Subject: Radio-controlled robot that turns into a tank

Hello,

We make plastic toys, and we want a radio-controlled robot for children of four and up. It changes by itself from a standing robot into a tank and back, and it drives in both shapes. It is next winter's main gift. We plan 200,000 a year at a middle price, so cost matters, but it must survive the playroom.

Standing, with its arms level, it may be 430 mm high and 330 mm wide. The tank must be at least 80 mm lower. With cells it should weigh under 2 kg. It should drive at 0.25 m/s or more, turn on the spot and change shape within 6 s. It must hold either shape with its motors off. Children lean on toys: allow 70 N straight down on the figure's stand, in both shapes. If something is caught while it changes, it must give way.

The stand on top carries one of our 75 mm figures (30 g, oval feet up to 22 x 13 mm, with a peg hole 5 mm wide and 6 mm deep in the left sole). Turning it, with no more than 0.1 N m, starts the change, and it then returns to the middle by itself. We also want a hand-worked launcher for at least three discs. The two arms are posed by hand over at least 100 degrees, give way at about 0.5 N m, and each has a claw worked by the thumb.

It runs at 6 V on AA cells (14.5 x 50.5 mm), which a parent can change with a screwdriver and a child cannot reach. It answers our existing 433 MHz handset. EN 71-1, EN 62115 and ASTM F963 apply.

Our tool room prefers plain open-and-shut tools; please keep sideways-moving cores to ten pieces at most. The line has screwdrivers and small hand presses, and nobody to adjust mechanisms.

Regards

---

**What the brief comes down to**

Three loads shape the toy. The first is its own weight, taken as 1.8 kg with cells, of which about 1.1 kg sits above the knees. The second is a hand's 70 N on the stand. The third is whatever gets caught while it folds. The powered fold, not the driving, is the hard part.

**Folding 1.1 kg with one motor**

1. *The legs fold like a Z.* The shanks lean back, the body link above them leans forward, and the torso stays nearly upright. A telescopic leg with 80 mm of stroke would also meet the height target, but it would only shorten the robot, and the tank's nose would need its own drive. The Z-fold lowers the top by about 102 mm, and the same movement swings the chest pod forward as the nose.

2. *One motor moves every joint of the fold.* Separate drives at ankles, knee and waist would each need a motor and a self-holding gearbox, and the controller would have to keep them in step. Instead, the knee is driven through 100 degrees and links do the rest. A rod in each leg turns the ankle 45 degrees. The curved back plate is the waist's link, and leaves the torso leaning only 5 degrees in the tank. A small rod turns the pod.

3. *Lift torque.* As the tank starts to rise, the 1.1 kg climbs about 80 mm per radian: 1.1 × 9.81 × 0.08 = 0.9 N m. The drive is rated at 1.1 N m. A 280-size motor at 8,000 rpm drives a worm and three spur stages, 40 × 4.4 × 3.6 × 3.2 = 2,028:1. That gives 3.9 rpm, so 100 degrees take about 4.2 s.

4. *A worm holds the pose.* Spur gears alone would need a brake. The single-start worm has a lead angle of atan(0.5/6) = 4.8 degrees, too flat for the wheel to drive it back at normal plastic-on-brass friction. The worm is brass, so that it can be turned, drilled and chased in one chucking.

5. *A clutch gives way.* Six ridges with 35-degree flanks sit in the output gear's face under a spring of about 140 N, or 150 N once the ridges have climbed out. The aim is slip at about 2.1 N m when greased, which takes a friction coefficient of about 0.3 and is still to be tested: at 0.1 the clutch would slip near 1.1 N m, and without friction the ramps would give only 150 N × tan 35° × 7.75 mm = 0.8 N m. Greased plastics lie nearer 0.1, too close to the 0.9 N m lift, so steeper flanks or a stronger spring are needed.

**Carrying a child's hand**

6. *The stand's middle stays inside the wheelbase.* The wheels stand 140 mm apart, and the stand's middle lies 16 to 18 mm ahead of the rear axle in both shapes. A central push does not tip the toy backward. At the rear rim, up to 6 mm behind the axle, 70 N needs the toy's own centre of mass 24 mm ahead of it; that is to be worked out.

7. *Ankle rods.* A central load acts up to 76 mm behind the ankles, and each rod works 21 mm from them: 70 × 76 / 21 / 2 = 127 N per rod. The rod is bent to clear the foot, about 23 mm off its line of thrust. An H-section 12 mm deep and 15.6 mm wide there sees 127 × 23 / 293 mm³ = 10 MPa, or 13 MPa with the load on the rear rim. It is glass-filled nylon for stiffness, since any give shows as a backward sag.

8. *Hard stops for the tank.* Near the tank pose the stand sinks about 84 mm per radian, so 70 N makes 5.9 N m at the knee, more than the clutch should hold. A post on each side of the link therefore meets the end of a slot in the shank, 11.5 mm from the axis: 5.9 / 0.0115 / 2 = 257 N from the hand, and nearly 300 N with the 0.9 N m of the toy's own weight. A 4 mm steel pin runs inside each 7.6 mm post. Standing, the same push makes only about 0.3 N m, which clutch and worm hold.

9. *Both legs in step.* A 6 mm hexagonal steel shaft runs through the knee into both shanks. Even 2.1 N m through one leg gives 2,100 / 40.6 mm³ = 52 MPa in the full section; its two 2 mm pin holes raise that locally, which the steel can bear.

**Rolling on feet that look like tracks**

10. *Wheels, not belts.* Real tracks would need two long belts with tensioners, which fluff and hair would foul. The ribbed feet only look like tracks. Each foot has two free front wheels and one driven rear wheel with a soft tyre. The inner rear wheels are 3 mm smaller in radius and hang clear of the floor on the crossbar.

11. *Wheel drive.* Three spur stages give 77.6:1, so 103 rpm and π × 0.054 × 103 / 60 = 0.29 m/s. The rated 0.11 N m gives 4.1 N at each tyre. To turn on the spot, half the weight scrubs sideways at the front wheels: 8.8 N × 0.4 × 0.14 m = 0.5 N m. The tyres, 125 mm either side of the middle, need 0.5 / 0.25 = 2 N each for that. The motors give twice as much, so the tyres' grip decides.

**Play features worked by small hands**

12. *Stand and launcher.* The stand is the lid of a disc magazine, which turns 36 degrees each way and closes a switch. An open ring of 1.1 mm wire brings it back from either side with one spring. Its torque at full turn is EIθ / 3πR = 14,800 × 1.08 / 213 = 75 N mm. A slider pushes the lowest of four discs between two rollers on spring-wire fingers. These store 2 × ½ × 6 N × 2.5 mm = 15 mJ, so the throw depends mainly on them and not on the child's push. At 34 mm across, the discs do not fit the 31.7 mm small-parts cylinder.

13. *Arms.* A plain friction fit would lose its grip as it wears, so a sprung ring clicks in grooves. Each arm swings 60 degrees either way from level in 12-degree clicks. A sliding button opens two geared jaws, and a spring shuts them.

**Cells, board and leads**

- Four AA cells sit in the front of the link, behind a door with two captive M3 screws.
- A 1.35 A resettable fuse beside the switch guards the leads that flex at the waist.
- One main board in the torso carries the 433 MHz receiver, the controller and three motor bridges. Its six plugs all differ in size, so none can be swapped.
- Wheel-motor leads pass through the knee sleeves, with a plug in each shank so that a leg can be fitted as a unit.

**How the pieces are made**

- Shells: ABS, mostly moulded in halves that part lengthwise, with walls of about 2 mm and 1 degree of draft. In most of them, bosses stand past the seam to locate the other half.
- Gears: mostly acetal against nylon. The middle stage of each wheel drive and the claws run acetal on acetal. The output gear is glass-filled nylon, because it carries the clutch torque.
- Tyres and hoses: TPE. Windows: polycarbonate.
- Wheel axles: steel wire cut to length, the rear ones with an upset collar. Springs: music wire.
- Bought: motors, cells, switches, speaker, pins and screws.
- Six mouldings need side cores: crossbar, lid, sleeve, claw button, shoulder axle and launcher floor.

**Putting it together**

1. Fit pinions, worm and capacitors to the motors; build the wheel gearboxes and close the feet round them.
2. Build the lift with its clutch, limit switches and shaft.
3. Close the link over lift and battery tray; fit cells and door. Run the lift to the standing pose.
4. Hold the back plate in place and slide on the legs, with the crossbar between them. Fit clips, crank pins and plugs, then close the shanks.
5. Fit the left torso half with board and launcher, connect the plugs, and close it with the right half.
6. Fit the pod, then push on the arms and lock each with one screw from below.

Wheels and axle gears are pressed to stops, and pinions flush with their shafts, so these need no adjusting. For service, the torso and arms open with a screwdriver. The ankle discs are cemented, so the legs do not, nor does the link between them.

**Check against the brief**

- Height 430 mm: met, about 382 mm. Width 330 mm: met, 293 mm over the hoses.
- Tank 80 mm lower: met, about 102 mm.
- Under 2 kg: not shown; the estimate is 1.8 kg, to be summed from the pieces and weighed.
- 0.25 m/s: met, 0.29 m/s, on the same wheels in both shapes. Turning on the spot: to be tested; the motors are strong enough, but it hangs on the tyres' grip.
- Change within 6 s: met if the slow last 3 degrees take under 1.9 s, since the first 97 take 4.1 s.
- Holding with motors off: to be tested with a greased worm; below a friction of 0.08 it needs a thicker one.
- 70 N on the stand: the rods are sized for it; the stops' posts, which take the rods' thrust too, and tipping at the rear rim are to be worked out, and the whole stack is to be tested.
- Giving way: to be tested once the clutch has steeper flanks or a stronger spring, since slip depends on grease.
- Stand at 0.1 N m: to be tested; the spring takes 0.075 N m and leaves 0.025 N m for friction and the switch. Figure: its feet fit, but it leans back 17 degrees on the robot and 22 on the tank. From half its height its weight falls 15 mm back, past heels at 9 mm, so the loose peg must fit closer or the stand lie flatter; to be tested.
- Three discs: met, four. Arms 100 degrees: met, 120. Thumb-worked claws: met. Giving way at 0.5 N m: to be tested.
- 6 V, screwed door: met. AA cells: not yet, as the thickest press 0.1 mm on the door's ribs, which must be cut back. 433 MHz handset: the band is met; to be tested with it, once the buyer gives its code.
- Ten side-cored pieces: met, six.
- Screwdrivers and hand presses: missed, as some joints are welded, cemented or soldered. The buyer must be asked for that equipment, or the joints changed.
- Safety standards and playroom drops: to be tested. Price: not costed, nor are tools planned for 200,000 a year; both must come before release.

Weak spots still open: the lift has only about a fifth of torque in hand, so tired cells will show there first; a quarter more reduction would help, but the first 97 degrees would then take 5.1 s, which leaves 0.9 s for the slow last 3. There are 63 different mouldings to tool. The leads flex at the waist in every change; their life is to be tested. The inner rear wheels have only 0.1 mm of play on the crossbar, which moulding tolerances can use up, so their bores must be eased.

design.py (build123d, millimetres) builds the pieces and their assembly, and ends with product, the parts list, where each made piece names the folder of its shop programs. Its other words: bodies: what moves as one, the first standing still; joins: how the copies of a body hold; joints: a tree, each at 0 in the pose drawn; stops: copies that meet at the end of a range; loops: pins that close a linkage; couples: gears, screws, belts and cables; followers: pushed along until they touch; rolls: how it runs on the floor; springs: their two ends; cables: drawn only; order: each copy with the way it comes from, and how far; show: about six seconds of the product at work; along: threaded on before the wire is fixed; yearly: how many are made in a year; spec: the ratings, loads, sizes and flows of such a product; drives: what moves each axis; tools: tool points with their payload. Part 1 of 5:

FILE: design.py
"""Radio-controlled transforming robot: it rolls on two track-shaped feet and folds like a Z into a tank.

x is the robot's right, y its front, z up. Shells that part lengthwise are drawn in side view:
their X is the robot's y, their Y its z, and their Z runs sideways from the seam, along the mould's pull.
"""
from functools import cache
from math import acos, atan2, copysign, cos, degrees, dist, hypot, pi, radians, sin, tan

from build123d import *


ADD, CUT = Mode.ADD, Mode.SUBTRACT
SIDES = (1, -1)  # right, left

# ---------------------------------------------------------------- mouldings and screws
WALL = 2.0
THIN_WALL = 1.5  # gear cases and battery tray
DRAFT = 1.0  # degrees on skins
RIB_DRAFT, BOSS_DRAFT = 0.6, 0.55  # degrees on ribs and bores, and on tall bosses
GRIP = 5.5  # straight length of a press fit
SCREW_D, SCREW_L, PILOT_D, BOSS_D = 2.9, 9.5, 2.35, 5.8  # ISO 7049 ST2.9 and its boss
WELL_D, WELL_BOSS_D, SPIGOT_L, WELL_FLOOR = 6.1, 9.2, 1.6, 3.5  # the well in the other half
SMALL_SCREW_D, SMALL_SCREW_L, SMALL_PILOT_D = 2.2, 6.5, 1.75  # ISO 7049 ST2.2
TINY_SCREW_D, TINY_SCREW_L, TINY_PILOT_D = 1.7, 10.0, 1.35  # holds a microswitch
FLANGE_D, PIVOT_POST_D = 7.5, 5.0  # DIN 968 ST2.9 with a washer head: it seats on a pivot's post and leaves the joint free
CEMENT = 0.06  # play of a cemented seat


def polar(radius, angle, centre=(0, 0)):
    return centre[0] + radius * cos(radians(angle)), centre[1] + radius * sin(radians(angle))


def less(point, origin):
    return point[0] - origin[0], point[1] - origin[1], *point[2:]


def about(origin, points):
    return [less(point, origin) for point in points]


def swung(points, angle, centre):
    """Points turned about their origin, which then lies at centre."""
    return [(*polar(hypot(x, y), angle + degrees(atan2(y, x)), centre), *more) for x, y, *more in points]


def bearing(start, end):
    return degrees(atan2(end[1] - start[1], end[0] - start[0]))


# ---------------------------------------------------------------- axes, as (y, z) in side view
WHEEL_R, WHEELBASE, FOOT_X = 27.0, 140.0, 95.0
REAR_AXLE, FRONT_AXLE = (0, WHEEL_R), (WHEELBASE, WHEEL_R)
ANKLE, KNEE, WAIST, SHOULDER, POD_AXIS = (92, 57), (54, 163), (62, 254), (28, 317), (102, 271)
ROD_FOOT, ROD_CRANK = polar(23, 215, ANKLE), polar(11.5, 250, KNEE)  # ankle rod's pins
PLATE_LOW, PLATE_HIGH = polar(20, 127, KNEE), polar(30.5, 150, WAIST)  # the back plate is the waist's link
POD_ROD_LINK, POD_ROD_POD = polar(14.5, 105, WAIST), polar(14.5, 225, POD_AXIS)
KNEE_FOLD = 100  # robot to tank; the links turn the ankles 45 degrees, the waist and the pod 60
ARM_POSE = {1: -36, -1: -12}  # degrees above level
ARM_SWING = 60  # each way from level
LAUNCHER_TOP, LAUNCHER_TILT = (18, 360), 17  # middle of the blue disc

# ---------------------------------------------------------------- feet, about the rear axle
FOOT_HALF, FOOT_PANEL = 26.3, 25.1  # half width over the track's edge and over the sunk side panel
FOOT_ROOM, TRACK_WALL = 22.7, 2.9
FOOT_RIBS = [[(104, -24), (104, 54)], [(129, -24), (129, 40)], [(104, -3), (129, -3)]]
TRACK_R, TRACK_PEAK_R, TRACK_PLATES = 24.0, 26.0, 36
FOOT_SCREWS = [(44, 26), (84, -12), (117, 20)]
ROD_SLOT = (58, 98, 17, 2)  # rear and front end, reach into the outer and the inner half
ANKLE_D, ANKLE_SHOULDER, ANKLE_END = 14.0, 29.6, 31.3  # trunnion and its post
AXLE_D, AXLE_END, AXLE_INNER_END, AXLE_BORE, AXLE_CHAMFER = 3.0, 36.5, 21.0, 3.25, 0.3
AXLE_COLLAR_Z, AXLE_COLLAR_D, AXLE_COLLAR_T = 19.7, 4.6, 0.8  # the axle gear is pressed up to it
WHEEL_BACK, WHEEL_RIM, WHEEL_RIBS, TYRE_RIBS = 26.9, 7.0, 60, 48
INNER_WHEEL_R, TYRE_W = 24.0, 6.7
TYRE_SEAT_R, TYRE_STRETCH, TYRE_KEYS, TYRE_KEY_W, TYRE_KEY_H = 24.5, 0.55, 4, 4.0, 2.5  # the tyre is moulded 2 % small
CROSSBAR_D, CROSSBAR_END_D, CROSSBAR_SHOULDER, CROSSBAR_END = 13.0, 11.0, 57.0, 69.6
ROD_W, ROD_FLANGE, ROD_DEPTHS, ROD_BENDS = 15.6, 2.2, (8, 12, 10, 6.8), [(93, 76, 14), (60.5, 117, 40)]  # deepest where it is bent most
CRANK_PIN_L, CRANK_PIN_FOOT = 40.0, 79.7

# wheel drive: 280 motor and three spur stages, 77.6:1
DRIVE_MODULE, PINION_TEETH, DRIVE_GEAR_TEETH, AXLE_GEAR_TEETH, SHIFT = 0.6, 10, 42, 44, 0.35
DRIVE_STEP = DRIVE_MODULE * (PINION_TEETH + DRIVE_GEAR_TEETH) / 2
SECOND_GEAR_X = DRIVE_MODULE * (PINION_TEETH + AXLE_GEAR_TEETH) / 2
FIRST_GEAR_X = SECOND_GEAR_X + DRIVE_STEP
DRIVE_MOTOR_X = FIRST_GEAR_X + DRIVE_STEP
DRIVE_CASE = [(-18.5, -18.5, 18), (60, -18.5, 6), (60, 18.5, 6), (-18.5, 18.5, 18)]
DRIVE_FLOOR, DRIVE_RIM, DRIVE_MOTOR_FRONT, POCKET_FLOOR = 4.6, 20.8, 12.2, -18.7
DRIVE_SCREWS, DRIVE_PINS, DRIVE_PIN_Z = [(24, 14.2), (24, -14.2)], [(FIRST_GEAR_X, 0), (SECOND_GEAR_X, 0)], 1.1
GEAR_FACE, GEAR_PINION_L, AXLE_GEAR_Z, SECOND_GEAR_Z, FIRST_GEAR_Z = 4.0, 5.5, 5.2, 10.6, 15.6
PINION_L, PINION_HUB_D = 7.4, 4.2  # it is pressed flush with the end of the motor's shaft

# ---------------------------------------------------------------- shanks, about the knee
SHANK_SEAM, TUBE_R, TUBE_START = 102.0, 19.0, 55.0
SHANK_OUTER = dict(cap=20, thigh=18, block=24, plate=22.2)  # heights from the seam
SHANK_INNER = dict(cap=SHANK_SEAM - TUBE_START, thigh=35, block=37, plate=36.2)
THIGH = [(-7, -14), (12, -46), (43, -19), (11, 12)]
SHANK_BLOCK = [(14, -29), (43, -13, 2), (66, -39, 2), (63.5, -85), (12.5, -41)]
SHANK_PLATE = [(13.4, -38), (15.2, -100), (15.2, -128.8, 22.7), (60.8, -128.8, 22.7), (60.8, -100), (62.6, -78), (45, -50)]
SHANK_MOUTH = [(0, -40.3), (50, -40.3), (61.6, -79), (75, -79), (75, -140), (0, -140)]
ROD_WAY = [(-16, -11), (-2, -8), (9, -27), (18, -36), (20, -50), (-6, -50)]
FAIRING = [(-17.5, 23.5, 6), (-21.5, -6, 10), (-11, -15), (0, 0), (-4, 20, 5.5)]
SHANK_SCREWS, TUBE_EAR = [(13.5, -26), (56.5, -41)], (1, 22.4)
HOSE_FEET, HOSE_SPAN, HOSE_LEAN, HOSE_D, HOSE_SEAT = [(25.5, -69), (40, -75)], 32.0, 71, 6.6, 25.4
HOSE_NECK_D, HOSE_NECK_L, HOSE_BARB_D = 4.2, 2.6, 5.3
ANKLE_DISC_R, ANKLE_COLLAR_D = 24.3, 19.0
HEX_AF, HEX_END, HEX_CHAMFER = 6.0, 119.2, 0.8  # cross shaft
BULKHEAD, CRANK_POST_D = (89.8, 93.8), 7.6  # from the robot's middle; the ends of its slot for the crank's post are the fold's stops
CLIP_X, CLIP_T, CLIP_D, CLIP_GROOVE_D, CLIP_GROOVE_W = 93.9, 0.7, 11.0, 5.0, 0.8  # DIN 6799 size 5 keeps each leg on
LEAD_WAY_R, LEAD_WAY_ANGLE, LEAD_WAY_D = 9.4, 65, 7.5  # a JST PHR-2 plug passes it
LEAD_SOCKET_AT, LEAD_SOCKET_FOOT, LEAD_SOCKET, LEAD_PLUG, PLUG_DEPTH = (42, -30), 30.0, (7.8, 6.6, 12.0), (5.8, 4.5, 6.8), 4.8  # JST PH, wire to wire
SPRING_PIN_D, SPRING_PIN_WALL, SPRING_PIN_SLOT, CROSS_PIN_L = 2.0, 0.4, 0.24, 16.0  # ISO 8752, as fitted

# ---------------------------------------------------------------- central link, about the knee
WING_HALF, COLUMN_HALF, SLEEVE_END, SLEEVE_D, CRANK_POST_END = 52.0, 25.5, 89.6, 31.8, 94.6
WING = [(-21.5, -21.5, 21.3), (32, -21.5, 10), (32, 58.5, 4), (3, 58.5, 6), (-6, 30, 10), (-21.5, 14, 12)]
COLUMN = [(-21.3, 5), (30, 5), (30.2, 56), (28.5, 111.5, 20), (-12.5, 111.5, 20), (-12.5, 73, 6), (-21.3, 60, 8)]
LINK_SCREWS, LINK_LUG, CASE_PEG = [(8, 105.5), (24.5, 65)], (8, -24.8), (8, 78)
WAIST_D, WAIST_SHOULDER, WAIST_END = 14.0, 38.8, 41.0
MAIN_SWITCH = (5.5, 36)  # on the left wing
FUSE_BODY, FUSE_PITCH, FUSE_LEAD_D, FUSE_LEAD_L = (8.9, 3.0, 8.0), 5.1, 0.5, 3.4  # radial PTC, its leads cropped and soldered to the main switch's pins
BACK_PLATE = [(31.5, 286), (31.5, 243, 50), (7.5, 207, 26), (12, 180, 20), (30, 167.5)]  # robot's y and z
PLATE_NECK, PLATE_SHOULDER, PLATE_SHOULDER_Z, PLATE_HALF = 26.0, 51.0, 237.0, 54.3
PLATE_STUD_D, PLATE_RIBS, PLATE_RIB_EDGE = 5.0, (4, 9, 14, 19, 24, 36, 48), [(27, 171.5), (21, 190), (20, 207), (32.3, 236), (32.5, 252)]

# lift: 280 motor, worm and three spur stages, 2028:1, then a slipping clutch
WORM_MODULE, WORM_D, WORM_L, WORM_BORE, WORM_BACKLASH, WORM_WHEEL_TEETH = 0.5, 6.0, 14.0, 2.05, 0.05, 40
LIFT_STAGES = [(0.6, 44), (0.8, 36), (1.0, 32)]  # module and teeth of the wheel that each pinion drives
LIFT_STEPS = [module * (PINION_TEETH + teeth) / 2 for module, teeth in LIFT_STAGES]
LIFT_THIRD = (0, LIFT_STEPS[2])
LIFT_SECOND = (0, LIFT_STEPS[2] + LIFT_STEPS[1])
LIFT_FIRST = polar(LIFT_STEPS[0], 108, LIFT_SECOND)
WORM_X = LIFT_FIRST[0] + (WORM_MODULE * WORM_WHEEL_TEETH + WORM_D) / 2
LIFT_MOTOR_FRONT, WORM_TOP = 65.0, 62.5
LIFT_CASE = [(-19, -19, 18.8), (19, -19, 18.8), (19, 97.5, 3), (-3, 97.5, 3), (-3, 68, 2), (-17.7, 68, 12), (-19, 24)]
LIFT_HALF, LIFT_ROOM, LIFT_SCREWS = 13.8, 12.3, [(21.5, 25), (-5.5, 79), (16.5, -14)]
OUTPUT_Z, OUTPUT_FACE, OUTPUT_HUB_END, TOOTH_DRAFT = -10.8, 11.0, 14.2, 0.5
THIRD_WHEEL, SECOND_WHEEL, LIFT_PIN_L, LIFT_PIN_ZS = (0.5, 6.5), (7.5, 11.7), 26.0, (-10, -10, -13)  # faces of the two wheels; the three pins and their left ends
DOG_D, DOG_FLANGE, DOG_RIDGES, DOG_LIFT, PRONG_W, CUP_BORE = 21.0, 2.6, 6, 1.0, 4.0, 16.8
DOG_CREST, DOG_FLANK = 1.3, 35
CLUTCH_SPRING_L, SPRING_GUIDE_D, COLLAR_T, THRUST_WASHER_T = 22.0, 10.4, 2.6, 1.6
CAM_T, CAM_R, CAM_NOSE, CAM_NOSE_R, CAM_LAG = 7.0, 5.2, 9.5, 1.6, 40
LIMIT_R, LIMIT_OFFSET, ROBOT_LIMIT, TANK_LIMIT = 13.45, 4.7, 127, 93  # the switches' holes from the axis; where their levers' tips lie

# battery bay in the link's front: four AA cells (IEC LR6)
TRAY_HALF, TRAY_MIDDLE, TRAY_FRONT, TRAY_DEPTH = 49.0, 24.3, 28.6, 17.3
BAY_L, BAY_W, BAY_X, CELL_PITCH, CELL_L, CELL_D = 56.4, 30.4, 31.9, 15.0, 50.3, 14.3
DOOR_SCREWS, DOOR_FOOT, DOOR_TAB, DOOR_SLIDE = [(35, -33.2), (-35, -33.2)], -37.0, 2.7, 2.2  # the screws lie below the pod, and beside its nose
DOOR_SCREW_L, DOOR_THREAD_L, DOOR_NECK_D, DOOR_HOLE_D = 10.0, 3.5, 2.1, 2.5  # captive M3: its thread is wound through the door, and its neck then turns free
NUT_AF, NUT_T, NUT_Z = 5.5, 2.4, -5.0  # ISO 4032 M3, behind the tray's flange
CONTACT_T, CONTACT_BEND_R, CONTACT_H, CONTACT_W, CONTACT_FOOT, CONTACT_HOLE, CONTACT_PEG = 0.3, 0.6, 13.5, 9.0, 7.0, 2.0, 4.2
CONTACT_Y = BAY_L / 2 - 0.2  # back of the contacts
CELL_SPRING_L = 2 * (CONTACT_Y - CONTACT_T) - CELL_L  # a coil spring bears on each cell's minus end

# ---------------------------------------------------------------- torso, drawn in the robot's y and z
TORSO_HALF, BREAST_HALF, BARREL_R, BARREL_HALF, SKIRT_HALF, CHEST_HALF, FORK_GAP = 42.0, 47.0, 21.0, 50.0, 57.0, 26.0, 27.0
TORSO = about(WAIST, [(23, 250, 3), (35, 243, 3), (44, 257, 6), (53, 243, 3), (82, 241, 3), (87, 251.5), (78.5, 263.6, 23), (78.5, 285.1, 23),
                      (93, 292.8), (93, 313, 3), (72, 334, 6), (50, 340.7, 6), (9, 328.2, 3), (9, 288, 10)])
BREAST = about(WAIST, [(12, 279, 6), (72, 287, 6), (82, 298, 6), (82, 317, 6), (69, 330, 6), (40, 333, 6), (12, 322, 6)])
SKIRT = about(WAIST, [(-3, 289, 1), (44, 288, 16), (61, 302.8, 1.5), (5, 302.8, 3), (-3, 298.5, 1)])
CHEST = about(WAIST, [(80, 252), (121, 252, 18), (121, 285, 12), (105, 308, 4), (97, 322, 4), (76, 326)])
NAPE = about(WAIST, [(-6, 290.5, 1), (20, 290.5), (20, 327), (-6, 323, 1)])
LENS_AT, LENS_TURN, LENS_HALF = (101, 315), 120, 12.0  # amber window in the chest's upper facet
HEAD, HEAD_R, HEAD_HALF, NAPE_HALF = (77, 322), 17.0, 20.0, 18.0
TORSO_SCREWS, KEEL_SCREWS = [(76, 286), (108, 287)], [(2.6, 317), (61, 329)]
LONG_SCREW_L, LONG_SCREW_SEAT = 45.0, 38.5  # the first of them has its head in the torso's side
STALK_Z, STALK_D, SADDLE_HALF = 307.0, 8.0, 32.5
BOARD_CORNER, BOARD_SIZE, BOARD_X, BOARD_T, BOARD_SCREWS = (90, 324.5), (76, 32), -13.0, 1.6, [(85.5, 309), (19, 296.5)]  # by its upper front corner
BOARD_PROPS = [(48.5, 316), (48, 299.5)]  # posts behind its plugs
PLUG_PITCH, BATTERY_PITCH = 2.0, 2.5  # JST PH and XH; PLUGS gives each one's first pin on the board, and no two have the same size
PLUGS = {"wheel motors": (15.7, 4), "lift motor": (27.3, 4), "battery": (37.6, 4), "end switches": (50, 4), "speaker": (65, 4), "launcher": (32, 28.5)}
BOARD_HOLE_D, AERIAL_PAD, KEY_PADS = 3.2, (73.5, 17.5), [(-1.3, 6), (1.3, 6)]
SPEAKER_AT, SPEAKER_X = (65.5, 307), 39.0
NECK_END, NECK_R, JOURNAL_D, JOURNAL_L, STEM_D = 64.8, 15.4, 26.0, 8.0, 18.0  # the shoulder's axle runs in the neck and in the barrel's wall
DETENT_R, DETENT_CLICKS, POST_D, POST_END, ARM_SPRING_L, AXLE_KEY = 16.8, 30, 6.6, 32.0, 10.0, (6.8, 8.5, -2.4, 2.4)
LUG_HALF_ANGLE, SPIGOT_AF, SPIGOT_FLAT, SPIGOT_END, LOCK_ANGLE = 12, 18.0, 7.6, 99.0, 300  # two lugs stop the axle; the arm is screwed on its keyed hexagon from below

# chest pod, which becomes the tank's nose
POD_HALF, FENDER_INNER, POD_PIVOT_D, POD_PIN_D = 46.0, 26.5, 12.0, 9.0
POD_PIN_BORE, POD_RIB_W, POD_RIB_TOP, CHEST_RIB_TOP = 5.0, 1.4, 32.6, 16.0  # ribs brace the rod's pin in the pod and the pod's right pivot in the chest
FENDER = about(POD_AXIS, [(80, 293, 21.7), (118.9, 293, 21.7), (132, 247, 40), (140, 224, 30), (149, 200, 7), (133, 187, 3), (110, 198, 3), (87, 235, 3), (92, 250.5, 2), (80, 260, 20)])
FENDER_FACE = about(POD_AXIS, [(83.5, 279, 6), (91, 284, 3), (109, 257, 4), (120, 214, 4), (131, 196, 2), (127, 192, 2), (111, 200, 2), (89, 235.5, 2), (94, 251, 3), (83, 261, 16)])
NOSE = about(POD_AXIS, [(113, 200), (111, 184, 2), (121, 180, 2), (123, 170, 2), (131, 167, 2), (134, 156, 2), (148, 149, 3), (166, 156, 3), (167, 166, 2), (152, 182, 2), (140, 203)])
SHIELD = about(POD_AXIS, [(173, 159), (171, 186, 80), (164, 206, 60), (154, 223)])
NOSE_HALF, SHIELD_HALF, POD_SCREWS = 22.0, 21.0, [(115, 210), (148, 163)]

# ---------------------------------------------------------------- launcher: X across, Y along the barrel, Z up from its seam
DRUM_R, DRUM_H, LAUNCHER_DEPTH, LID_R = 31.5, 20.0, 7.0, 24.0
LAUNCHER_FLOOR = WALL - LAUNCHER_DEPTH
TIER = [(58.5, -19, 1.5), (-58.5, -19, 1.5), (-52, -41.5, 1.5), (0, -53.5, 4), (52, -41.5, 1.5)]
DECK_WALL = [(44, -21.5, 1), (-44, -21.5, 1), (-39, -39.5, 1), (0, -48.2, 4), (39, -39.5, 1)]
DECK = [(48, -20.3, 2), (-48, -20.3, 2), (-42, -41.2, 2), (0, -50.5, 4), (42, -41.2, 2)]
BARREL = [(24, 10), (24, 81, 3), (-24, 81, 3), (-24, 10)]
HOOD, HOOD_TOP = [(20, 20), (20, 79, 3), (-20, 79, 3), (-20, 20)], [(9.5, 23), (9.5, 75, 1), (-9.5, 75, 1), (-9.5, 23)]
TIER_H, DECK_Z, DECK_T, BARREL_H, HOOD_EAVES, HOOD_H = 7.5, 14.0, 3.0, 10.0, 14.5, 19.5
HINGE_PIN_L, HINGE_SEAT_D, KNUCKLE_BORE = 20.0, 1.98, 2.2  # a 2 mm ISO 8745 pin: its grooved end bites in the lid, and it is free in the sleeve
LAUNCHER_LUGS, DECK_SCREWS = [(24.5, 32), (-24.5, 32)], [(38, -25.8), (-38, -25.8)]
BUTTONS, BUTTON_D, BUTTON_TOP = [(27, -31.4), (-27, -31.4)], 7.4, 19.4
PANES = [(-6.5, 6.5, 51, 58), (-6.5, 6.5, 60.5, 72), (11.5, 16, 53, 71), (-16, -11.5, 53, 71)]
LID_HINGE, KNUCKLE_R, DISC_TURN, LID_OPEN = (24.5, 24.0), 3.3, 36, 178.4
SLIDER_REAR, SLIDER_POST, SLIDER_TRAVEL, SLIDER_HALF, SLIDER_WING_Z = -44.5, 3.5, 14.0, 5.2, 12.0
DISC_D, DISC_T, SLEEVE_R, SLEEVE_FLANGE_R, SLEEVE_FOOT, LID_SEAT = 34.0, 4.0, 19.5, 26.2, -0.6, 16.5
ROLLER_AT, ROLLER_D, ROLLER_H = (19, 10.5), 9.0, 3.4  # the disc spreads two rollers, which throw it once its middle has passed
FINGER_D, FINGER_BEND_R, FINGER_FOOT, FINGER_Z, FINGER_TAIL, FINGER_ROOT = 1.8, 3.6, -4.8, 2.1, (19.8, 70), 58  # each turns on a staple of spring wire
DISC_SWITCH_R, DISC_SWITCH_OFFSET, DISC_SWITCH_ANGLE, SLEEVE_CAM_R, LAMP_Y = 27.75, 4.1, 251, 21.85, 66.0
KEY_BOARD, KEY_BOARD_MIDDLE, KEY_BOARD_Z, KEY_BOARD_PEGS, KEY_PEG_D = (14, 15), 0.5, 1.2, [(-4.2, 4.9), (4.2, 4.9)], 2.0
RETURN_R, RETURN_D, RETURN_BEND_R, RETURN_Z, RETURN_TOP = 22.6, 1.1, 2.4, 7.9, 14.6  # an open ring with two upright legs brings the top disc back
RETURN_GAP, RETURN_PRELOAD, BLADE_Z = (-22, 8), 26, 12.3  # degrees: where its legs stand, and how far it is sprung open; the fixed blades end where the sleeve's begin

# ---------------------------------------------------------------- arms, about the shoulder, X along the arm
ARM_SEAM, BLOCK_AT, BLOCK_TURN, ARM_TOP = 93.0, (2.5, 0), 8, 7.0
SHOULDER_BLOCK = swung([(26, -13.5, 1.5), (26, 13.5, 1.5), (0, 25.5, 1.5), (-26, 13.5, 1.5), (-26, -13.5, 1.5), (0, -25.5, 1.5)], BLOCK_TURN, BLOCK_AT)
UPPER_ARM = [(20, -9), (93, -11), (93, ARM_TOP), (20, ARM_TOP)]
CUFF = [(74, -16, 1), (103, -18), (103, 8), (87, 8, 1)]
FOREARM = [(96, 7, 1), (104, 21, 2), (156, 21, 4), (169, 9, 3), (171, -11, 4), (154, -27, 6), (125, -34, 6), (110, -30, 4), (97, -18, 3)]
FOREARM_FACE = [(102, 5, 1), (109, 14, 2), (145, 12.5, 4), (152, 5, 3), (155, -10, 4), (149, -25, 6), (125, -32.5, 6), (111, -28.5, 4), (102, -16, 3)]
ELBOW, WRIST, ARM_BOSS_R = (56, -2), (120, -16), 13.4
ARM_SCREWS = [ELBOW, (143, -17), (35, -2.2)]
FIN = [(-0.3, 25.5), (-15, 38.5, 30), (-41, 37, 2), (-35, 27, 5), (-47, 18.5, 2), (-32, 12.5, 3), (-26.3, 6.5), (-26.2, 13.6)]  # about the block's middle
JAW_PIVOTS, JAW_TEETH, JAW_OPEN, JAW_HUB_W, JAW_W = [(155, 1), (155, -11)], 12, 35, 5.8, 14.0
JAW_TAIL, JAW_TAIL_ANGLE, JAW_TAIL_Z, JAW_PIN_D = 32.0, 175, -0.9, 3.5  # a slanted slot in the claw's button drives the pin on this tail
CLAW_BUTTON, CLAW_TRAVEL = (109, 128), 20.0
CLAW_SPRING, CLAW_SPRING_Z, CLAW_WING_Y = (108.4, 151, 13), 6.0, 18.6  # the spring lies beside the button, in the arm's outer half


# ================================================================ sketches and features
def rim(corners, inset=0.0, z=0.0):
    """The edges round corners (x, y) or (x, y, radius), set in all round. A single corner is a circle."""
    if len(corners) == 1:
        x, y, radius = corners[0]
        return [Edge.make_circle(radius - inset, Plane((x, y, z)))]
    if sum(a[0] * b[1] - b[0] * a[1] for a, b in zip(corners, corners[1:] + corners[:1])) < 0:
        corners = corners[::-1]
    points, ends = [Vector(c[0], c[1], z) for c in corners], []
    for k, corner in enumerate(corners):
        come, go = (points[k] - points[k - 1]).normalized(), (points[(k + 1) % len(points)] - points[k]).normalized()
        turn = atan2(come.cross(go).Z, come.dot(go))
        inward = (Vector(-come.Y, come.X) + Vector(-go.Y, go.X)).normalized()
        tip, hand = points[k] + inward * (inset / cos(turn / 2)), 1 if turn > 0 else -1
        if len(corner) > 2:
            radius = max(corner[2] - hand * inset, 0.3)
            run = radius * tan(abs(turn) / 2)
            ends.append((tip - come * run, tip + inward * (hand * radius * (1 / cos(turn / 2) - 1)), tip + go * run))
        else:
            ends.append((tip,))
    edges = []
    for here, there in zip(ends, ends[1:] + ends[:1]):
        edges += [Edge.make_three_point_arc(*here)] if len(here) > 1 else []
        edges.append(Edge.make_line(here[-1], there[0]))
    return edges


def outline(corners, inset=0.0, z=0.0):
    return Face(Wire(rim(corners, inset, z)))


def box(x0, x1, y0, y1, radius=None):
    return [(x, y, radius) if radius else (x, y) for x, y in ((x0, y0), (x1, y0), (x1, y1), (x0, y1))]


def hexagon(across_flats):
    return [polar(across_flats / 2 / cos(pi / 6), 60 * k) for k in range(6)]


def sector(inner, outer, start, end, centre=(0, 0)):
    """Corners of a piece of ring, up to 150 degrees long."""
    half = (end - start) / 2
    spare = 0.02 * half  # a short straight at each end of the arcs
    bulge = lambda radius: (*polar(radius / cos(radians(half - spare)), start + half, centre), radius)
    return [polar(inner, start, centre), polar(outer, start, centre), bulge(outer), polar(outer, end, centre), polar(inner, end, centre), bulge(inner)]


def wedge(inner, outer, middle, half_angle, centre=(0, 0)):
    """Corners of a lug whose flanks are radial."""
    return [polar(radius, middle + hand * half_angle, centre) for hand in SIDES for radius in (inner, outer)[::hand]]


def round_about(*circles):
    """Corners of a band drawn tight round circles (x, y, radius), given anticlockwise."""
    normals = [bearing(a, b) - degrees(acos((a[2] - b[2]) / dist(a[:2], b[:2]))) for a, b in zip(circles, circles[1:] + circles[:1])]
    corners = []
    for k, (x, y, radius) in enumerate(circles):
        half = (normals[k] - normals[k - 1]) % 360 / 2
        corners.append((*polar(radius / cos(radians(half)), normals[k - 1] + half, (x, y)), radius))
    return corners


def band(path, left, right):
    """Corners of a strip that follows a path of corners, so far to its left and to its right (all along, or a list with one size for each corner)."""
    def beside_path(shifts, hand):
        for k, point in enumerate(path):
            shift = hand * (shifts[k] if isinstance(shifts, list) else shifts)
            come = bearing(path[k - 1], point) if k else bearing(point, path[1])
            turn = (bearing(point, path[k + 1]) - come + 180) % 360 - 180 if k < len(path) - 1 else 0
            spot = polar(shift / cos(radians(turn / 2)), come + turn / 2 + 90, point)
            yield (*spot, point[2] - shift * (1 if turn > 0 else -1)) if len(point) > 2 else spot
    return [*beside_path(right, -1), *reversed([*beside_path(left, 1)])]


def lean(height, draft=DRAFT):
    return abs(height) * tan(radians(draft))


def flank(low, high):
    """The face between two edges of a loft: a true plane or cone where it is one."""
    a, b, c, d = low @ 0, low @ 1, high @ 1, high @ 0
    if low.geom_type == GeomType.LINE and abs((b - a).cross(d - a).normalized().dot(c - a)) < 1e-8:
        return Face(Wire.make_polygon([a, b, c, d]))
    if low.geom_type == GeomType.CIRCLE and dist(tuple(low.arc_center)[:2], tuple(high.arc_center)[:2]) + (low % 0 - high % 0).length < 1e-7:
        return Face.revolve(Edge.make_line(a, d), degrees(low.length / low.radius), Axis(low.arc_center, (a - low.arc_center).cross(low % 0)))
    return Face.make_surface_from_curves(low, high)


def lofted(corners, levels):
    """A solid through levels (z, inset) of an outline; a level may name other corners as its third entry."""
    rims = [rim(other[0] if other else corners, inset, z) for z, inset, *other in levels]
    flanks = [flank(*pair) for low, high in zip(rims, rims[1:]) for pair in zip(low, high)]
    return Solid(Shell([Face(Wire(rims[0])), *flanks, Face(Wire(rims[-1]))]))


def tapered(corners, start, end, draft=RIB_DRAFT, inset=0.0):
    """An outline drawn from start to end, narrowing by its draft."""
    return lofted(corners, [(start, inset), (end, inset + lean(end - start, draft))])


def either_side(corners, half):
    """An outline drawn both ways from the parting."""
    return lofted(corners, [(-half, lean(half)), (0, 0), (half, lean(half))])


def pad(corners, start, end, mode=ADD, draft=RIB_DRAFT, inset=0.0):
    add(tapered(corners, start, end, draft, inset), mode=mode)


def posts(spots, d, start, end, mode=ADD, draft=RIB_DRAFT):
    """Round posts or holes, d across at start; they narrow toward end, or widen if the draft is negative."""
    far = d - 2 * lean(end - start, draft)
    low, high = (d, far) if end > start else (far, d)
    with Locations(*[(x, y, (start + end) / 2) for x, y in spots]):
        if draft:
            Cone(low / 2, high / 2, abs(end - start), mode=mode)
        else:
            Cylinder(d / 2, abs(end - start), mode=mode)


def turned(profile, spots=((0, 0),), mode=ADD):
    """Revolves corners (radius, z) about upright axes."""
    for x, y in spots:
        revolve(Pos(x, y) * (Plane.XZ * outline(profile)), Axis((x, y, 0), (0, 0, 1)), mode=mode)


def seat(spots, d, mouth, end):
    """A hole for a pressed pin: a tapered lead from its mouth, then a straight grip."""
    way, r = copysign(1, end - mouth), d / 2
    lead = end - way * GRIP
    turned([(0, mouth), (r + 0.25 + lean(lead - mouth), mouth), (r + 0.2, lead - way * 0.4), (r, lead), (r, end), (0, end)], spots, CUT)


def across(corners, start, end):
    """A solid drawn along X through an outline in Y and Z."""
    return Solid.extrude(Plane.YZ * outline(corners, z=start), (end - start, 0, 0))


def lead_in(corners, mouth, way, size=0.5):
    """Chamfers the mouth of a hole that runs that way along Z."""
    add(lofted(corners, [(mouth - way * 0.1, -size - 0.1), (mouth + way * (size + 0.2), 0.2)]), mode=CUT)


def arc_slot(radius, start, end, d, mouth, far):
    """Cuts the slot in which a post swings about the origin, d wide at its mouth."""
    with BuildSketch(Plane.XY.offset(mouth)) as slot:
        SlotArc(Edge.make_circle(radius, start_angle=start, end_angle=end), d)
    extrude(slot.sketch, far - mouth, taper=RIB_DRAFT, mode=CUT)


def walls(height, edge=1.5, start=0.0):
    """Levels of a drafted wall that ends in a chamfer."""
    return [(start, 0), (height - edge, lean(height - edge - start)), (height, lean(height - edge - start) + edge)]


def room(levels, wall=WALL):
    """Levels of the hollow inside walls(), open at the bottom."""
    (z0, i0, *c0), (z1, i1, *c1), (z2, i2, *c2) = levels
    return [(z0 - 1, i0 + wall - lean(1), *c0), (z1 - 0.4 * wall, i1 + wall, *c1), (z2 - wall, i2 + 0.45 * wall, *c2)]


def shell(*forms, wall=WALL):
    """Joins forms (corners, levels) and hollows them. Gives the solid that bosses and ribs are trimmed to."""
    skin = Solid.fuse(*[lofted(*form) for form in forms]) if len(forms) > 1 else lofted(*forms[0])
    add(skin)
    for corners, levels in forms:
        add(lofted(corners, room(levels, wall)), mode=CUT)
    return Pos(0, 0, -0.8) * skin


def trimmed(solid, skin):
    add((solid & skin).solids())


def tie(spot, angle, length, width, skin, start=0.0, top=60):
    """A web from a boss to the wall beside it, where the gap would be too narrow to mould."""
    trimmed(tapered(band([polar(1.6, angle, spot), polar(length, angle, spot)], width / 2, width / 2), start, top, -RIB_DRAFT), skin)


def screw_bosses(spots, skin, top=60):
    """Bosses for ST2.9 screws. Their ends stand past the seam and locate the other half."""
    for x, y in spots:
        boss = tapered([(x, y, BOSS_D / 2)], -SPIGOT_L, top, -BOSS_DRAFT) & skin
        roof = min(boss.bounding_box().max.Z - 1.2, 22)
        add(boss.solids())
        posts([(x, y)], BOSS_D, -SPIGOT_L, 0, draft=-BOSS_DRAFT)
        posts([(x, y)], PILOT_D, -SPIGOT_L, roof, CUT)


def screw_wells(spots, skin, top=60, floor=WELL_FLOOR):
    for x, y in spots:
        trimmed(tapered([(x, y, WELL_BOSS_D / 2)], 0, top, -RIB_DRAFT), skin)
    posts(spots, BOSS_D + 0.3, -1, SPIGOT_L, CUT)
    posts(spots, SCREW_D + 0.2, floor + 1, 0, CUT, -RIB_DRAFT if floor > WELL_FLOOR else 0)
    posts(spots, WELL_D, floor, top, CUT, -RIB_DRAFT)


def bolt_circle(centre, top, radius, recess):
    """The sunk middle and eight dimples of a hub cap."""
    posts([centre], 2 * recess, top - 0.9, top + 1, CUT, -30)
    posts([polar(radius, 22.5 + 45 * k, centre) for k in range(8)], 1.9, top - 0.8, top + 1, CUT, -25)


def tooth_rim(module, count, shift=0.0, backlash=0.12, phase=0.0, inset=0.0, z=0.0):
    """The edges of a 20 degree involute gear, with a tooth at the phase angle."""
    pitch, pressure = module * count / 2, radians(20)
    base, tip, root = pitch * cos(pressure), pitch + module * (1 + shift - (0.15 if shift > 0 else 0)) - inset, pitch - module * (1.25 - shift) - inset
    involute = lambda radius: tan(acos(min(base / radius, 1))) - acos(min(base / radius, 1))
    half = lambda radius: degrees((pi / 2 + 2 * shift * tan(pressure) - backlash - 2 * inset / module / cos(pressure)) / count + involute(pitch) - involute(radius))
    low, edges = max(base, root), []
    for k in range(count):
        middle = phase + 360 * k / count
        curve = lambda hand: [(*polar(radius, middle + hand * half(radius)), z) for radius in (low, (2 * low + tip) / 3, tip)]
        foot = lambda hand, tooth=0: (*polar(root, middle + 360 * tooth / count + hand * half(low)), z)
        edges += [Edge.make_three_point_arc(*curve(-1)), Edge.make_line(curve(-1)[2], curve(1)[2]), Edge.make_three_point_arc(*curve(1)), Edge.make_line(foot(1), foot(-1, 1))]
        edges += [Edge.make_line(foot(hand), curve(hand)[0]) for hand in (-1, 1) if low > root]
    return edges


def gear(module, count, start, end, shift=0.0, **more):
    extrude(Face(Wire(tooth_rim(module, count, shift, z=start, **more))), end - start, dir=(0, 0, 1))


def wide_gear(module, count, start, end, shift):
    """Its teeth narrow toward end; those of its mate narrow the other way, so that they bear all along."""
    slope = lean(end - start, TOOTH_DRAFT + 0.1) / 2
    rims = [tooth_rim(module, count, shift, inset=inset, z=z) for inset, z in ((-slope, start), (slope, end))]
    add(Solid(Shell([Face(Wire(rims[0])), *[flank(*pair) for pair in zip(*rims)], Face(Wire(rims[1]))])))


def meshing(angle, count, other_count, direction):
    """The angle of a gear that lies in that direction from one standing at angle."""
    return direction + 180 + (180 - count * (angle - direction)) / other_count


def ridges(count, inner, outer, z, foot, crest, height):
    """Radial ridges on a face, for a clutch or detent; a negative height points down."""
    sunk = -0.2 if height > 0 else 0.2
    ridge = across([(-foot / 2, z + sunk), (foot / 2, z + sunk), (foot / 2, z), (crest / 2, z + height), (-crest / 2, z + height), (-foot / 2, z)], inner, outer)
    return [Rot(0, 0, 360 * k / count) * ridge for k in range(count)]


def mirrored(part):
    with BuildPart() as other:
        add(mirror(part, about=Plane.XY, mode=Mode.PRIVATE))
    return other.part


# ================================================================ feet
def foot_half(outer):
    ankle, pin, front = less(ANKLE, REAR_AXLE), less(ROD_FOOT, REAR_AXLE), (WHEELBASE, 0)
    track = round_about((0, 0, TRACK_R), (*front, TRACK_R), (*ankle, TRACK_PEAK_R))
    edge = outline(track).outer_wire()
    with BuildPart() as half:
        add(lofted(track, walls(FOOT_HALF, 0.6)))
        pad(track, FOOT_HALF + 1, FOOT_PANEL, CUT, 10, 3.4)
        pad(track, -1, FOOT_ROOM, CUT, DRAFT, TRACK_WALL)
        pad(box(ROD_SLOT[0], ROD_SLOT[1], 38, 70), -1, ROD_SLOT[2 if outer else 3], CUT)
        r, post = ANKLE_D / 2, PIVOT_POST_D / 2
        turned([(0, 24), (10, 24), (9.9, 26.7), (r, 26.7), (r - 0.03, ANKLE_SHOULDER - 0.4), (r - 0.4, ANKLE_SHOULDER), (post, ANKLE_SHOULDER), (post - 0.02, ANKLE_END), (0, ANKLE_END)], [ankle])
        posts([ankle], ANKLE_D - 4, FOOT_ROOM - 1, ANKLE_SHOULDER - WALL, CUT)
        posts([ankle], BOSS_D, ANKLE_SHOULDER - 1, ANKLE_END - SCREW_L)
        posts([ankle], PILOT_D, ANKLE_END, 20, CUT)
        posts([front, (0, 0)] if outer else [front], 8, 24, WHEEL_BACK - 0.2)  # thrust faces for the wheels
        posts([front], 7, 24, 19)
        posts([front, (0, 0)] if outer else [front], AXLE_BORE - 0.1, 28, 18, CUT, -RIB_DRAFT)
        boss_end = 0.8 + ROD_W if outer else 0
        posts([pin], 7 if outer else 8.4, boss_end, 24, draft=-RIB_DRAFT)
        posts([pin], 3.2, boss_end - 1, 22.2 if outer else 6.2, CUT)
        skin = tapered(track, 0, 24, DRAFT, 1)
        for rib in FOOT_RIBS:
            trimmed(tapered(band(rib, 0.55, 0.55), 4, 24, -RIB_DRAFT), tapered(track, 0, 24, DRAFT, 1.6))
        if outer:
            screw_bosses(FOOT_SCREWS, skin)
            posts([(DRIVE_MOTOR_X, 11), (DRIVE_MOTOR_X, -11), (6, 10), (6, -10)], 4, 24, DRIVE_RIM + THIN_WALL + 0.1)  # pads on the gearbox
        else:
            posts([pin], 3.1, 7.7, 28, CUT, -RIB_DRAFT)  # cores the pin's boss
            screw_wells(FOOT_SCREWS, skin)
            posts([(0, 0)], 7, 24, 12)
            posts([(0, 0)], AXLE_BORE + 0.1, 11, AXLE_INNER_END + 0.2, CUT)
            posts([(0, 0)], 2, AXLE_INNER_END, 26, CUT, 0)  # an anvil backs the axle through this while its wheel is pressed on
            posts([(0, 0)], 15, 24, 32)  # socket for the crossbar
            posts([(0, 0)], CROSSBAR_END_D + CEMENT, FOOT_PANEL, 33, CUT, 0)
            for hand in (1, -1):  # cradle for the motor's pocket
                pad(box(DRIVE_MOTOR_X - 6, DRIVE_MOTOR_X + 6, hand * 13.9, hand * 15.6), 24, 12)
                pad(box(DRIVE_MOTOR_X + hand * 6.5, DRIVE_MOTOR_X + hand * 8.1, -8, 8), 24, THIN_WALL - POCKET_FLOOR + 0.1)
        grooves = []
        for k in range(TRACK_PLATES):  # each track plate is a broad pad and a narrow rib
            for part, width, depth, start in ((0, 1.8, 0.9, -1), (0.36, 1.8, 0.9, -1), (0.68, 3.2, 0.6, FOOT_HALF - 8))[:3 - k % 2]:
                spot = (k + part) / TRACK_PLATES
                along = Pos(edge @ spot) * Rot(0, 0, bearing((0, 0), tuple(edge % spot)))
                cut = lambda z: box(-width / 2 - lean(z, RIB_DRAFT), width / 2 + lean(z, RIB_DRAFT), -2, depth + z * tan(radians(DRAFT)))
                grooves.append(along * lofted(None, [(z, 0, cut(z + 1)) for z in (start, FOOT_HALF + 1)]))
        add(grooves, mode=CUT)
    return half.part


@cache
def make_right_foot_outer():
    return foot_half(True)


@cache
def make_left_foot_inner():
    return foot_half(False)


def make_left_foot_outer():
    return mirrored(make_right_foot_outer())


def make_right_foot_inner():
    return mirrored(make_left_foot_inner())


def wheel_body(radius, rim):
    """The dished face that all wheels share, on a rim given as corners from the back up."""
    turned([*rim, (radius - 1.6, 11.4, 5), (19.3, 13.3), (18.9, 14.5), (17, 14.7), (16.4, 15.8), (13.7, 15.8), (13.3, 11), (0, 11),
            (0, 9), (15, 9), (15.2, 12.2), (18, 11.6), (rim[0][0] - 2.3, 9, 2), (rim[0][0] - 2, 0)])


def wheel_hub():
    posts([polar(8.6, 45 * k) for k in range(8)], 3.4, 10.5, 12.8, draft=8)
    posts([(0, 0)], 7.4, 10.5, 13.6, draft=8)
    posts([(0, 0)], 7, 0, 9.5, draft=-RIB_DRAFT)
    add([Rot(0, 0, 22.5 + 90 * k) * tapered(box(3, 14.5, -0.7, 0.7), 9.5, 2) for k in range(4)])
    seat([(0, 0)], AXLE_D - 0.05, 0, AXLE_END - WHEEL_BACK)  # pressed until the axle bottoms


def rim_grooves(radius, count, width, depth):
    groove = lofted(None, [(z, 0, [(radius - depth - lean(z, 2), -width / 4), (radius + 1, -width - lean(z, 2)), (radius + 1, width + lean(z, 2)), (radius - depth - lean(z, 2), width / 4)])
                           for z in (1.2, WHEEL_RIM + 3)])
    add([Rot(0, 0, 360 * (k + 0.5) / count) * groove for k in range(count)], mode=CUT)


def make_front_wheel():
    with BuildPart() as wheel:
        wheel_body(WHEEL_R, [(WHEEL_R, 0), (WHEEL_R - 0.15, WHEEL_RIM)])
        wheel_hub()
        rim_grooves(WHEEL_R, WHEEL_RIBS, 0.9, 0.4)
    return wheel.part


def tyre_keys(inner, play=0.0):
    """The lugs by which the wheel turns its tyre."""
    key = tapered(box(inner, TYRE_SEAT_R + 0.8, -TYRE_KEY_W / 2, TYRE_KEY_W / 2), 0, TYRE_KEY_H, DRAFT, -play)
    return [Rot(0, 0, 360 * (k + 0.5) / TYRE_KEYS) * key for k in range(TYRE_KEYS)]


def make_drive_wheel():
    with BuildPart() as wheel:
        flange = [(WHEEL_R - 0.7, WHEEL_RIM), (WHEEL_R - 0.72, WHEEL_RIM + 1.2)]
        wheel_body(WHEEL_R - 0.6, [(TYRE_SEAT_R - 0.3, 0), (TYRE_SEAT_R, WHEEL_RIM - 3), (TYRE_SEAT_R, WHEEL_RIM), *flange])
        wheel_hub()
        add(tyre_keys(20, 0.15), mode=CUT)
    return wheel.part


def make_tyre():
    with BuildPart() as tyre:
        bore = TYRE_SEAT_R - TYRE_STRETCH  # drawn as moulded, not as stretched on its wheel
        turned([(bore - 0.3, 0), (WHEEL_R, 0), (WHEEL_R - 0.1, TYRE_W), (bore, TYRE_W), (bore, WHEEL_RIM - 3)])
        add(tyre_keys(TYRE_SEAT_R - 2))
        rim_grooves(WHEEL_R, TYRE_RIBS, 1.0, 0.8)
    return tyre.part


def make_inner_wheel():
    """It is smaller than the others and hangs on the crossbar, clear of the floor."""
    with BuildPart() as wheel:
        wheel_body(INNER_WHEEL_R, [(INNER_WHEEL_R, 0), (INNER_WHEEL_R - 0.15, WHEEL_RIM - 1)])
        posts([(0, 0)], 15, 32.1 - WHEEL_BACK, 9.5, draft=-RIB_DRAFT)
        posts([(0, 0)], CROSSBAR_END_D + 0.1, 12, 4, CUT, -RIB_DRAFT)
        rim_grooves(INNER_WHEEL_R, WHEEL_RIBS, 0.8, 0.4)
    return wheel.part


def make_crossbar():
    """Along X; it is moulded lying, with a side core in each end."""
    r, end = CROSSBAR_D / 2, CROSSBAR_END_D / 2
    quarter = [(r + 0.15, 0), (r - 0.05, 1.5, 0.8), (1.55, 1.6), (1.4, r - 0.1, 1)]
    upper = quarter + [(-y, *rest) for y, *rest in quarter[::-1]]
    with BuildPart() as bar:
        add(across(upper + [(y, -z, *rest) for y, z, *rest in upper[-2:0:-1]], 1 - CROSSBAR_SHOULDER, CROSSBAR_SHOULDER - 1))
        for side in SIDES:
            profile = [(CROSSBAR_SHOULDER - 2, 0), (CROSSBAR_SHOULDER - 1.9, r + 0.18), (CROSSBAR_SHOULDER, r + 0.18), (CROSSBAR_SHOULDER, end), (CROSSBAR_END - 0.6, end),
                       (CROSSBAR_END, end - 0.6), (CROSSBAR_END, 3.6), (CROSSBAR_SHOULDER, 3.4), (CROSSBAR_SHOULDER, 0)]
            revolve(outline([(side * x, y) for x, y in profile]), Axis.X)
    return bar.part


def axle(length, collar=None):
    with BuildPart() as rod:
        Cylinder(AXLE_D / 2, length, align=(Align.CENTER, Align.CENTER, Align.MIN))
        chamfer(rod.edges().filter_by(GeomType.CIRCLE), AXLE_CHAMFER)
        if collar:
            posts([(0, 0)], AXLE_COLLAR_D, collar, collar + AXLE_COLLAR_T, draft=0)
    return rod.part


def make_front_axle():
    return axle(2 * AXLE_END)


def make_rear_axle():
    return axle(AXLE_INNER_END + AXLE_END, AXLE_INNER_END + AXLE_COLLAR_Z)


def make_drive_case():
    pocket = box(DRIVE_MOTOR_X - 9.25, DRIVE_MOTOR_X + 9.25, -12.2, 12.2, 5)
    floor = DRIVE_FLOOR - THIN_WALL
    with BuildPart() as case:
        pad(DRIVE_CASE, DRIVE_RIM, floor)
        pad(pocket, POCKET_FLOOR - THIN_WALL, floor + 0.5, draft=-RIB_DRAFT, inset=-THIN_WALL)
        pad(DRIVE_CASE, DRIVE_RIM + 1, DRIVE_FLOOR, CUT, inset=THIN_WALL)
        pad(pocket, POCKET_FLOOR, DRIVE_FLOOR + 1, CUT, -RIB_DRAFT)
        pad(box(DRIVE_MOTOR_X - 4.2, DRIVE_MOTOR_X + 4.2, -10.2, 10.2, 1), POCKET_FLOOR + 1, POCKET_FLOOR - 3, CUT)  # for the motor's terminals
        posts([(FIRST_GEAR_X, 0)], 5, DRIVE_FLOOR - 0.5, FIRST_GEAR_Z - GEAR_PINION_L - 0.2)
        posts([(SECOND_GEAR_X, 0), (0, 0)], 5.4, DRIVE_FLOOR - 0.5, SECOND_GEAR_Z - GEAR_PINION_L - 0.2)
        posts(DRIVE_PINS, 5, floor + 0.5, DRIVE_PIN_Z - 1.2)
        posts(DRIVE_PINS, 2.04, DRIVE_PIN_Z, 15, CUT, -RIB_DRAFT)
        posts([(0, 0)], AXLE_BORE, 0, 15, CUT, 0)
        posts(DRIVE_SCREWS, SMALL_SCREW_D + 0.2, 0, 6, CUT, 0)
    return case.part

def make_drive_lid():
    motor = (DRIVE_MOTOR_X, 0)
    with BuildPart() as lid:
        pad(DRIVE_CASE, DRIVE_RIM, DRIVE_RIM + THIN_WALL, draft=2)
        pad(DRIVE_CASE, DRIVE_RIM + 0.5, DRIVE_RIM - 1, inset=THIN_WALL + 0.1)  # locating lip
        pad(DRIVE_CASE, DRIVE_RIM - 2, DRIVE_RIM, CUT, inset=THIN_WALL + 1.2)
        posts([motor], 11.4, DRIVE_RIM + 0.5, DRIVE_MOTOR_FRONT + 0.05)  # holds the motor by its boss
        posts([motor], 8.3, DRIVE_MOTOR_FRONT - 1, DRIVE_RIM, CUT)
        pad(box(DRIVE_MOTOR_X - 8, DRIVE_MOTOR_X - 1.2, -8, 8), DRIVE_MOTOR_FRONT - 1, DRIVE_RIM, CUT)
        posts(DRIVE_SCREWS, 4.6, DRIVE_FLOOR, DRIVE_RIM + 0.5, draft=-RIB_DRAFT)
        posts(DRIVE_SCREWS, SMALL_PILOT_D, DRIVE_FLOOR, DRIVE_RIM - 1, CUT)
        posts([(FIRST_GEAR_X, 0)], 5, DRIVE_RIM + 0.5, FIRST_GEAR_Z + GEAR_FACE + 0.2)
        posts([(SECOND_GEAR_X, 0)], 4.5, DRIVE_RIM + 0.5, SECOND_GEAR_Z + GEAR_FACE + 0.2)
        posts(DRIVE_PINS, 2.04, DRIVE_PIN_Z + 20.1, 10, CUT, -RIB_DRAFT)
        posts([(0, 0)], AXLE_BORE, 18, 24, CUT, 0)
        posts([motor], PINION_HUB_D + 0.5, 18, 24, CUT, 0)
    return lid.part


def make_pinion():
    with BuildPart() as pinion:
        gear(DRIVE_MODULE, PINION_TEETH, 0, GEAR_PINION_L, SHIFT)
        posts([(0, 0)], PINION_HUB_D, GEAR_PINION_L, PINION_L)
        posts([(0, 0)], 1.95, -1, PINION_L + 1, CUT, 0)
        lead_in([(0, 0, 1.95 / 2)], 0, 1, 0.3)
    return pinion.part


def web(outer, inner, face, floor):
    """Cores a wheel out between its hub and its rim, from one face."""
    way = 1 if face > floor else -1
    turned([(inner + 0.15, floor), (outer - 0.15, floor), (outer, face + way * 0.5), (inner, face + way * 0.5)], mode=CUT)


def make_drive_gear():
    with BuildPart() as wheel:
        gear(DRIVE_MODULE, DRIVE_GEAR_TEETH, 0, GEAR_FACE, -SHIFT)
        web(10, 2.8, GEAR_FACE, 1.8)
        gear(DRIVE_MODULE, PINION_TEETH, -GEAR_PINION_L, 0, SHIFT)
        posts([(0, 0)], 2.08, -GEAR_PINION_L, GEAR_FACE, CUT, -RIB_DRAFT)
    return wheel.part


def make_axle_gear():
    with BuildPart() as wheel:
        gear(DRIVE_MODULE, AXLE_GEAR_TEETH, 0, GEAR_FACE + 0.4, -SHIFT)
        web(10.6, 2.95, GEAR_FACE + 0.4, 2)
        posts([(0, 0)], 5.8, 1, AXLE_COLLAR_Z - AXLE_GEAR_Z)
        seat([(0, 0)], AXLE_D - 0.05, AXLE_COLLAR_Z - AXLE_GEAR_Z, 0)
    return wheel.part


# ================================================================ shanks
def make_ankle_rod():
    """An H-section, bent to clear the rear end of the foot's slot when the robot folds. Its origin is the lower eye."""
    first, second, top = about(ROD_FOOT, [*ROD_BENDS, ROD_CRANK])
    half, sides = ROD_W / 2, [depth / 2 for depth in ROD_DEPTHS]
    hollow = [side - ROD_FLANGE for side in sides]
    with BuildPart() as rod:
        add(either_side(band([(0, 0), first, second, top], sides, sides), half))
        channel = band([polar(4.4, bearing((0, 0), first)), first, second, polar(4.6, bearing(top, second), top)], hollow, hollow)
        for way in (1, -1):
            pad(channel, way * ROD_FLANGE / 2, way * (half + 1), CUT, -DRAFT)
        add([either_side([(0, 0, 4.4)], half), either_side([(*top, 4.6)], half)])
        for way in (1, -1):
            for spot, d in (((0, 0), 3.1), (top, 4.1)):
                posts([spot], d, 0, way * 9, CUT, -RIB_DRAFT)
                lead_in([(*spot, d / 2)], way * half, -way)
    return rod.part


def hex_bore(start, end):
    pad(hexagon(HEX_AF + 0.1), start, end, CUT, -RIB_DRAFT)


def hose_ends():
    return [end for foot in HOSE_FEET for end in (foot, polar(HOSE_SPAN, HOSE_LEAN, foot))]


def shank_half(outer):
    high, ankle, stud = SHANK_OUTER if outer else SHANK_INNER, less(ANKLE, KNEE), less(PLATE_LOW, KNEE)
    plate, fairing = high["plate"] - 2.2, 4.2 if outer else high["cap"]
    ear = round_about((*TUBE_EAR, 4.5), (TUBE_EAR[0] - 4.2, 17.9, 0.6), (TUBE_EAR[0] + 4.6, 17.2, 0.6))  # its sides blend into the tube
    with BuildPart() as half:
        skin = shell(([(0, 0, TUBE_R)], walls(high["cap"], 1.8)), (THIGH, walls(high["thigh"])), (SHANK_BLOCK, walls(high["block"])), (FAIRING, walls(fairing, 2)))
        pad(SHANK_PLATE, plate, high["plate"], draft=10)
        add(lofted(SHANK_BLOCK, room(walls(high["block"]))), mode=CUT)
        pad(SHANK_MOUTH, -1, plate, CUT)
        pad(ROD_WAY, -1, 10 if outer else 7.6, CUT)
        posts([ankle], ANKLE_COLLAR_D, plate + 1, high["plate"] + 3.4, draft=0)
        foot = (FOOT_X - SHANK_SEAM) * (1 if outer else -1)  # height of the foot's seam; a screw holds each plate on its trunnion
        posts([ankle], ANKLE_D + 0.3, plate - 1, foot + ANKLE_SHOULDER + 0.2, CUT)
        lead_in([(*ankle, ANKLE_D / 2 + 0.15)], plate, 1, 0.3)
        posts([ankle], PIVOT_POST_D + 0.3, plate, plate + 7, CUT, 0)
        posts([ankle], ANKLE_D + 0.3, foot + ANKLE_END - 0.15, plate + 7, CUT, -RIB_DRAFT)
        if outer:
            bolt_circle((0, 0), high["cap"], 12, 6.5)
            posts([(0, 0)], 11.5, 9.4, high["cap"] - 1.5, draft=-RIB_DRAFT)
            pad(hexagon(HEX_AF + 0.05), HEX_END - SHANK_SEAM + 0.1, 9, CUT, -RIB_DRAFT)
            lead_in(hexagon(HEX_AF + 0.2), 9.4, 1)
            pad(ear, 0, 4.5)
            posts([TUBE_EAR], WELL_D, 2, 6, CUT, -RIB_DRAFT)
            posts([TUBE_EAR], SCREW_D + 0.2, -1, 3, CUT, 0)
            upper = hose_ends()[1::2]
            pad(round_about((*upper[0], 5.6), (*upper[1], 5.6), (upper[0][0] + 8, upper[0][1] - 2.5, 5.6)), high["block"] - 0.5, high["block"] + 0.7, draft=20)
            posts(hose_ends()[1::2], 8.6, high["block"] - 0.5, HOSE_SEAT, draft=3)
            posts(hose_ends()[::2], 8.6, high["plate"] - 0.5, HOSE_SEAT, draft=3)
            posts(hose_ends(), HOSE_NECK_D + 0.1, HOSE_SEAT + 1, plate - 1, CUT, 0)
            posts(SHANK_SCREWS[:1], WELL_BOSS_D + 0.6, high["thigh"] - 1, high["block"] - 0.4, draft=DRAFT)  # collar round the upper screw's well
            tie(SHANK_SCREWS[1], 41, 7.4, 5.6, skin)
            screw_wells(SHANK_SCREWS, skin)
            posts(hose_ends(), HOSE_BARB_D + 0.3, HOSE_SEAT - HOSE_NECK_L + 0.1, -1, CUT, -RIB_DRAFT)  # the hoses' barbs open here
        else:
            back, face = (SHANK_SEAM - x for x in BULKHEAD)  # a tube runs on the link's sleeve, and its bulkhead lies between the sleeve's end and the clip
            trimmed(tapered([(0, 0, TUBE_R - 1.6)], face, high["cap"], -RIB_DRAFT), skin)
            for corners, start in (([(-17.4, 10), (-19.3, -2), (-17.8, -7), (-13, -10), (-11, 10)], face + 0.3), ([(*stud, 7.7)], high["cap"] - 7)):  # it is tied to the fairing's back and end
                add((tapered(corners, start, high["cap"], -RIB_DRAFT) & tapered(FAIRING, 0, high["cap"] - 1.5, DRAFT, 1.2)).solids())
            posts([(0, 0)], SLEEVE_D + 0.3, high["cap"] + 0.1, back, CUT, BOSS_DRAFT)
            lead_in([(0, 0, SLEEVE_D / 2 + 0.15)], high["cap"], -1, 0.3)
            hex_bore(face - 1, back + 1)
            lead_in(hexagon(HEX_AF + 0.2), back, -1)
            crank, throw, play = bearing(KNEE, ROD_CRANK) % 360, dist(KNEE, ROD_CRANK), 0.22
            arc_slot(throw, crank - KNEE_FOLD + degrees(play / throw), crank - degrees(play / throw), CRANK_POST_D + 2 * play, back + 0.1, face - 1)
            arc_slot(LEAD_WAY_R, LEAD_WAY_ANGLE - KNEE_FOLD, LEAD_WAY_ANGLE, LEAD_WAY_D, back + 0.1, face - 1)
            (x, y), (length, width, _) = LEAD_SOCKET_AT, LEAD_SOCKET
            socket = box(x - length / 2, x + length / 2, y - width / 2, y + width / 2)  # cradle for the socket on the wheel motor's lead
            pad(socket, LEAD_SOCKET_FOOT - 6, high["block"] - 1.5, draft=-RIB_DRAFT, inset=-1.3)
            pad(socket, LEAD_SOCKET_FOOT, LEAD_SOCKET_FOOT - 7, CUT, -RIB_DRAFT, -CEMENT)
            pad(box(x - 2, x + 2, y - 6, y + 1.8), high["block"] - WALL, LEAD_SOCKET_FOOT - 7, CUT, -RIB_DRAFT)
            pad(band([(-18.5, 15), (-20.4, 1)], 0.7, 2), 14, high["cap"] + 1, CUT, -DRAFT)  # panel sunk in the fairing's back; it runs out at the cap
            screw_bosses(SHANK_SCREWS, skin)
            pad(ear, 0, 10, inset=0.2)
            pad(box(TUBE_EAR[0] - 2, TUBE_EAR[0] + 2, TUBE_R - 1.3, TUBE_EAR[1] + 0.6, 1), 9, 23)
            posts([TUBE_EAR], PILOT_D, 0, 8.4, CUT)
            posts([stud], PLATE_STUD_D + 0.15, high["cap"] - 8, high["cap"] + 1, CUT, -RIB_DRAFT)  # for the back plate's stud
    return half.part
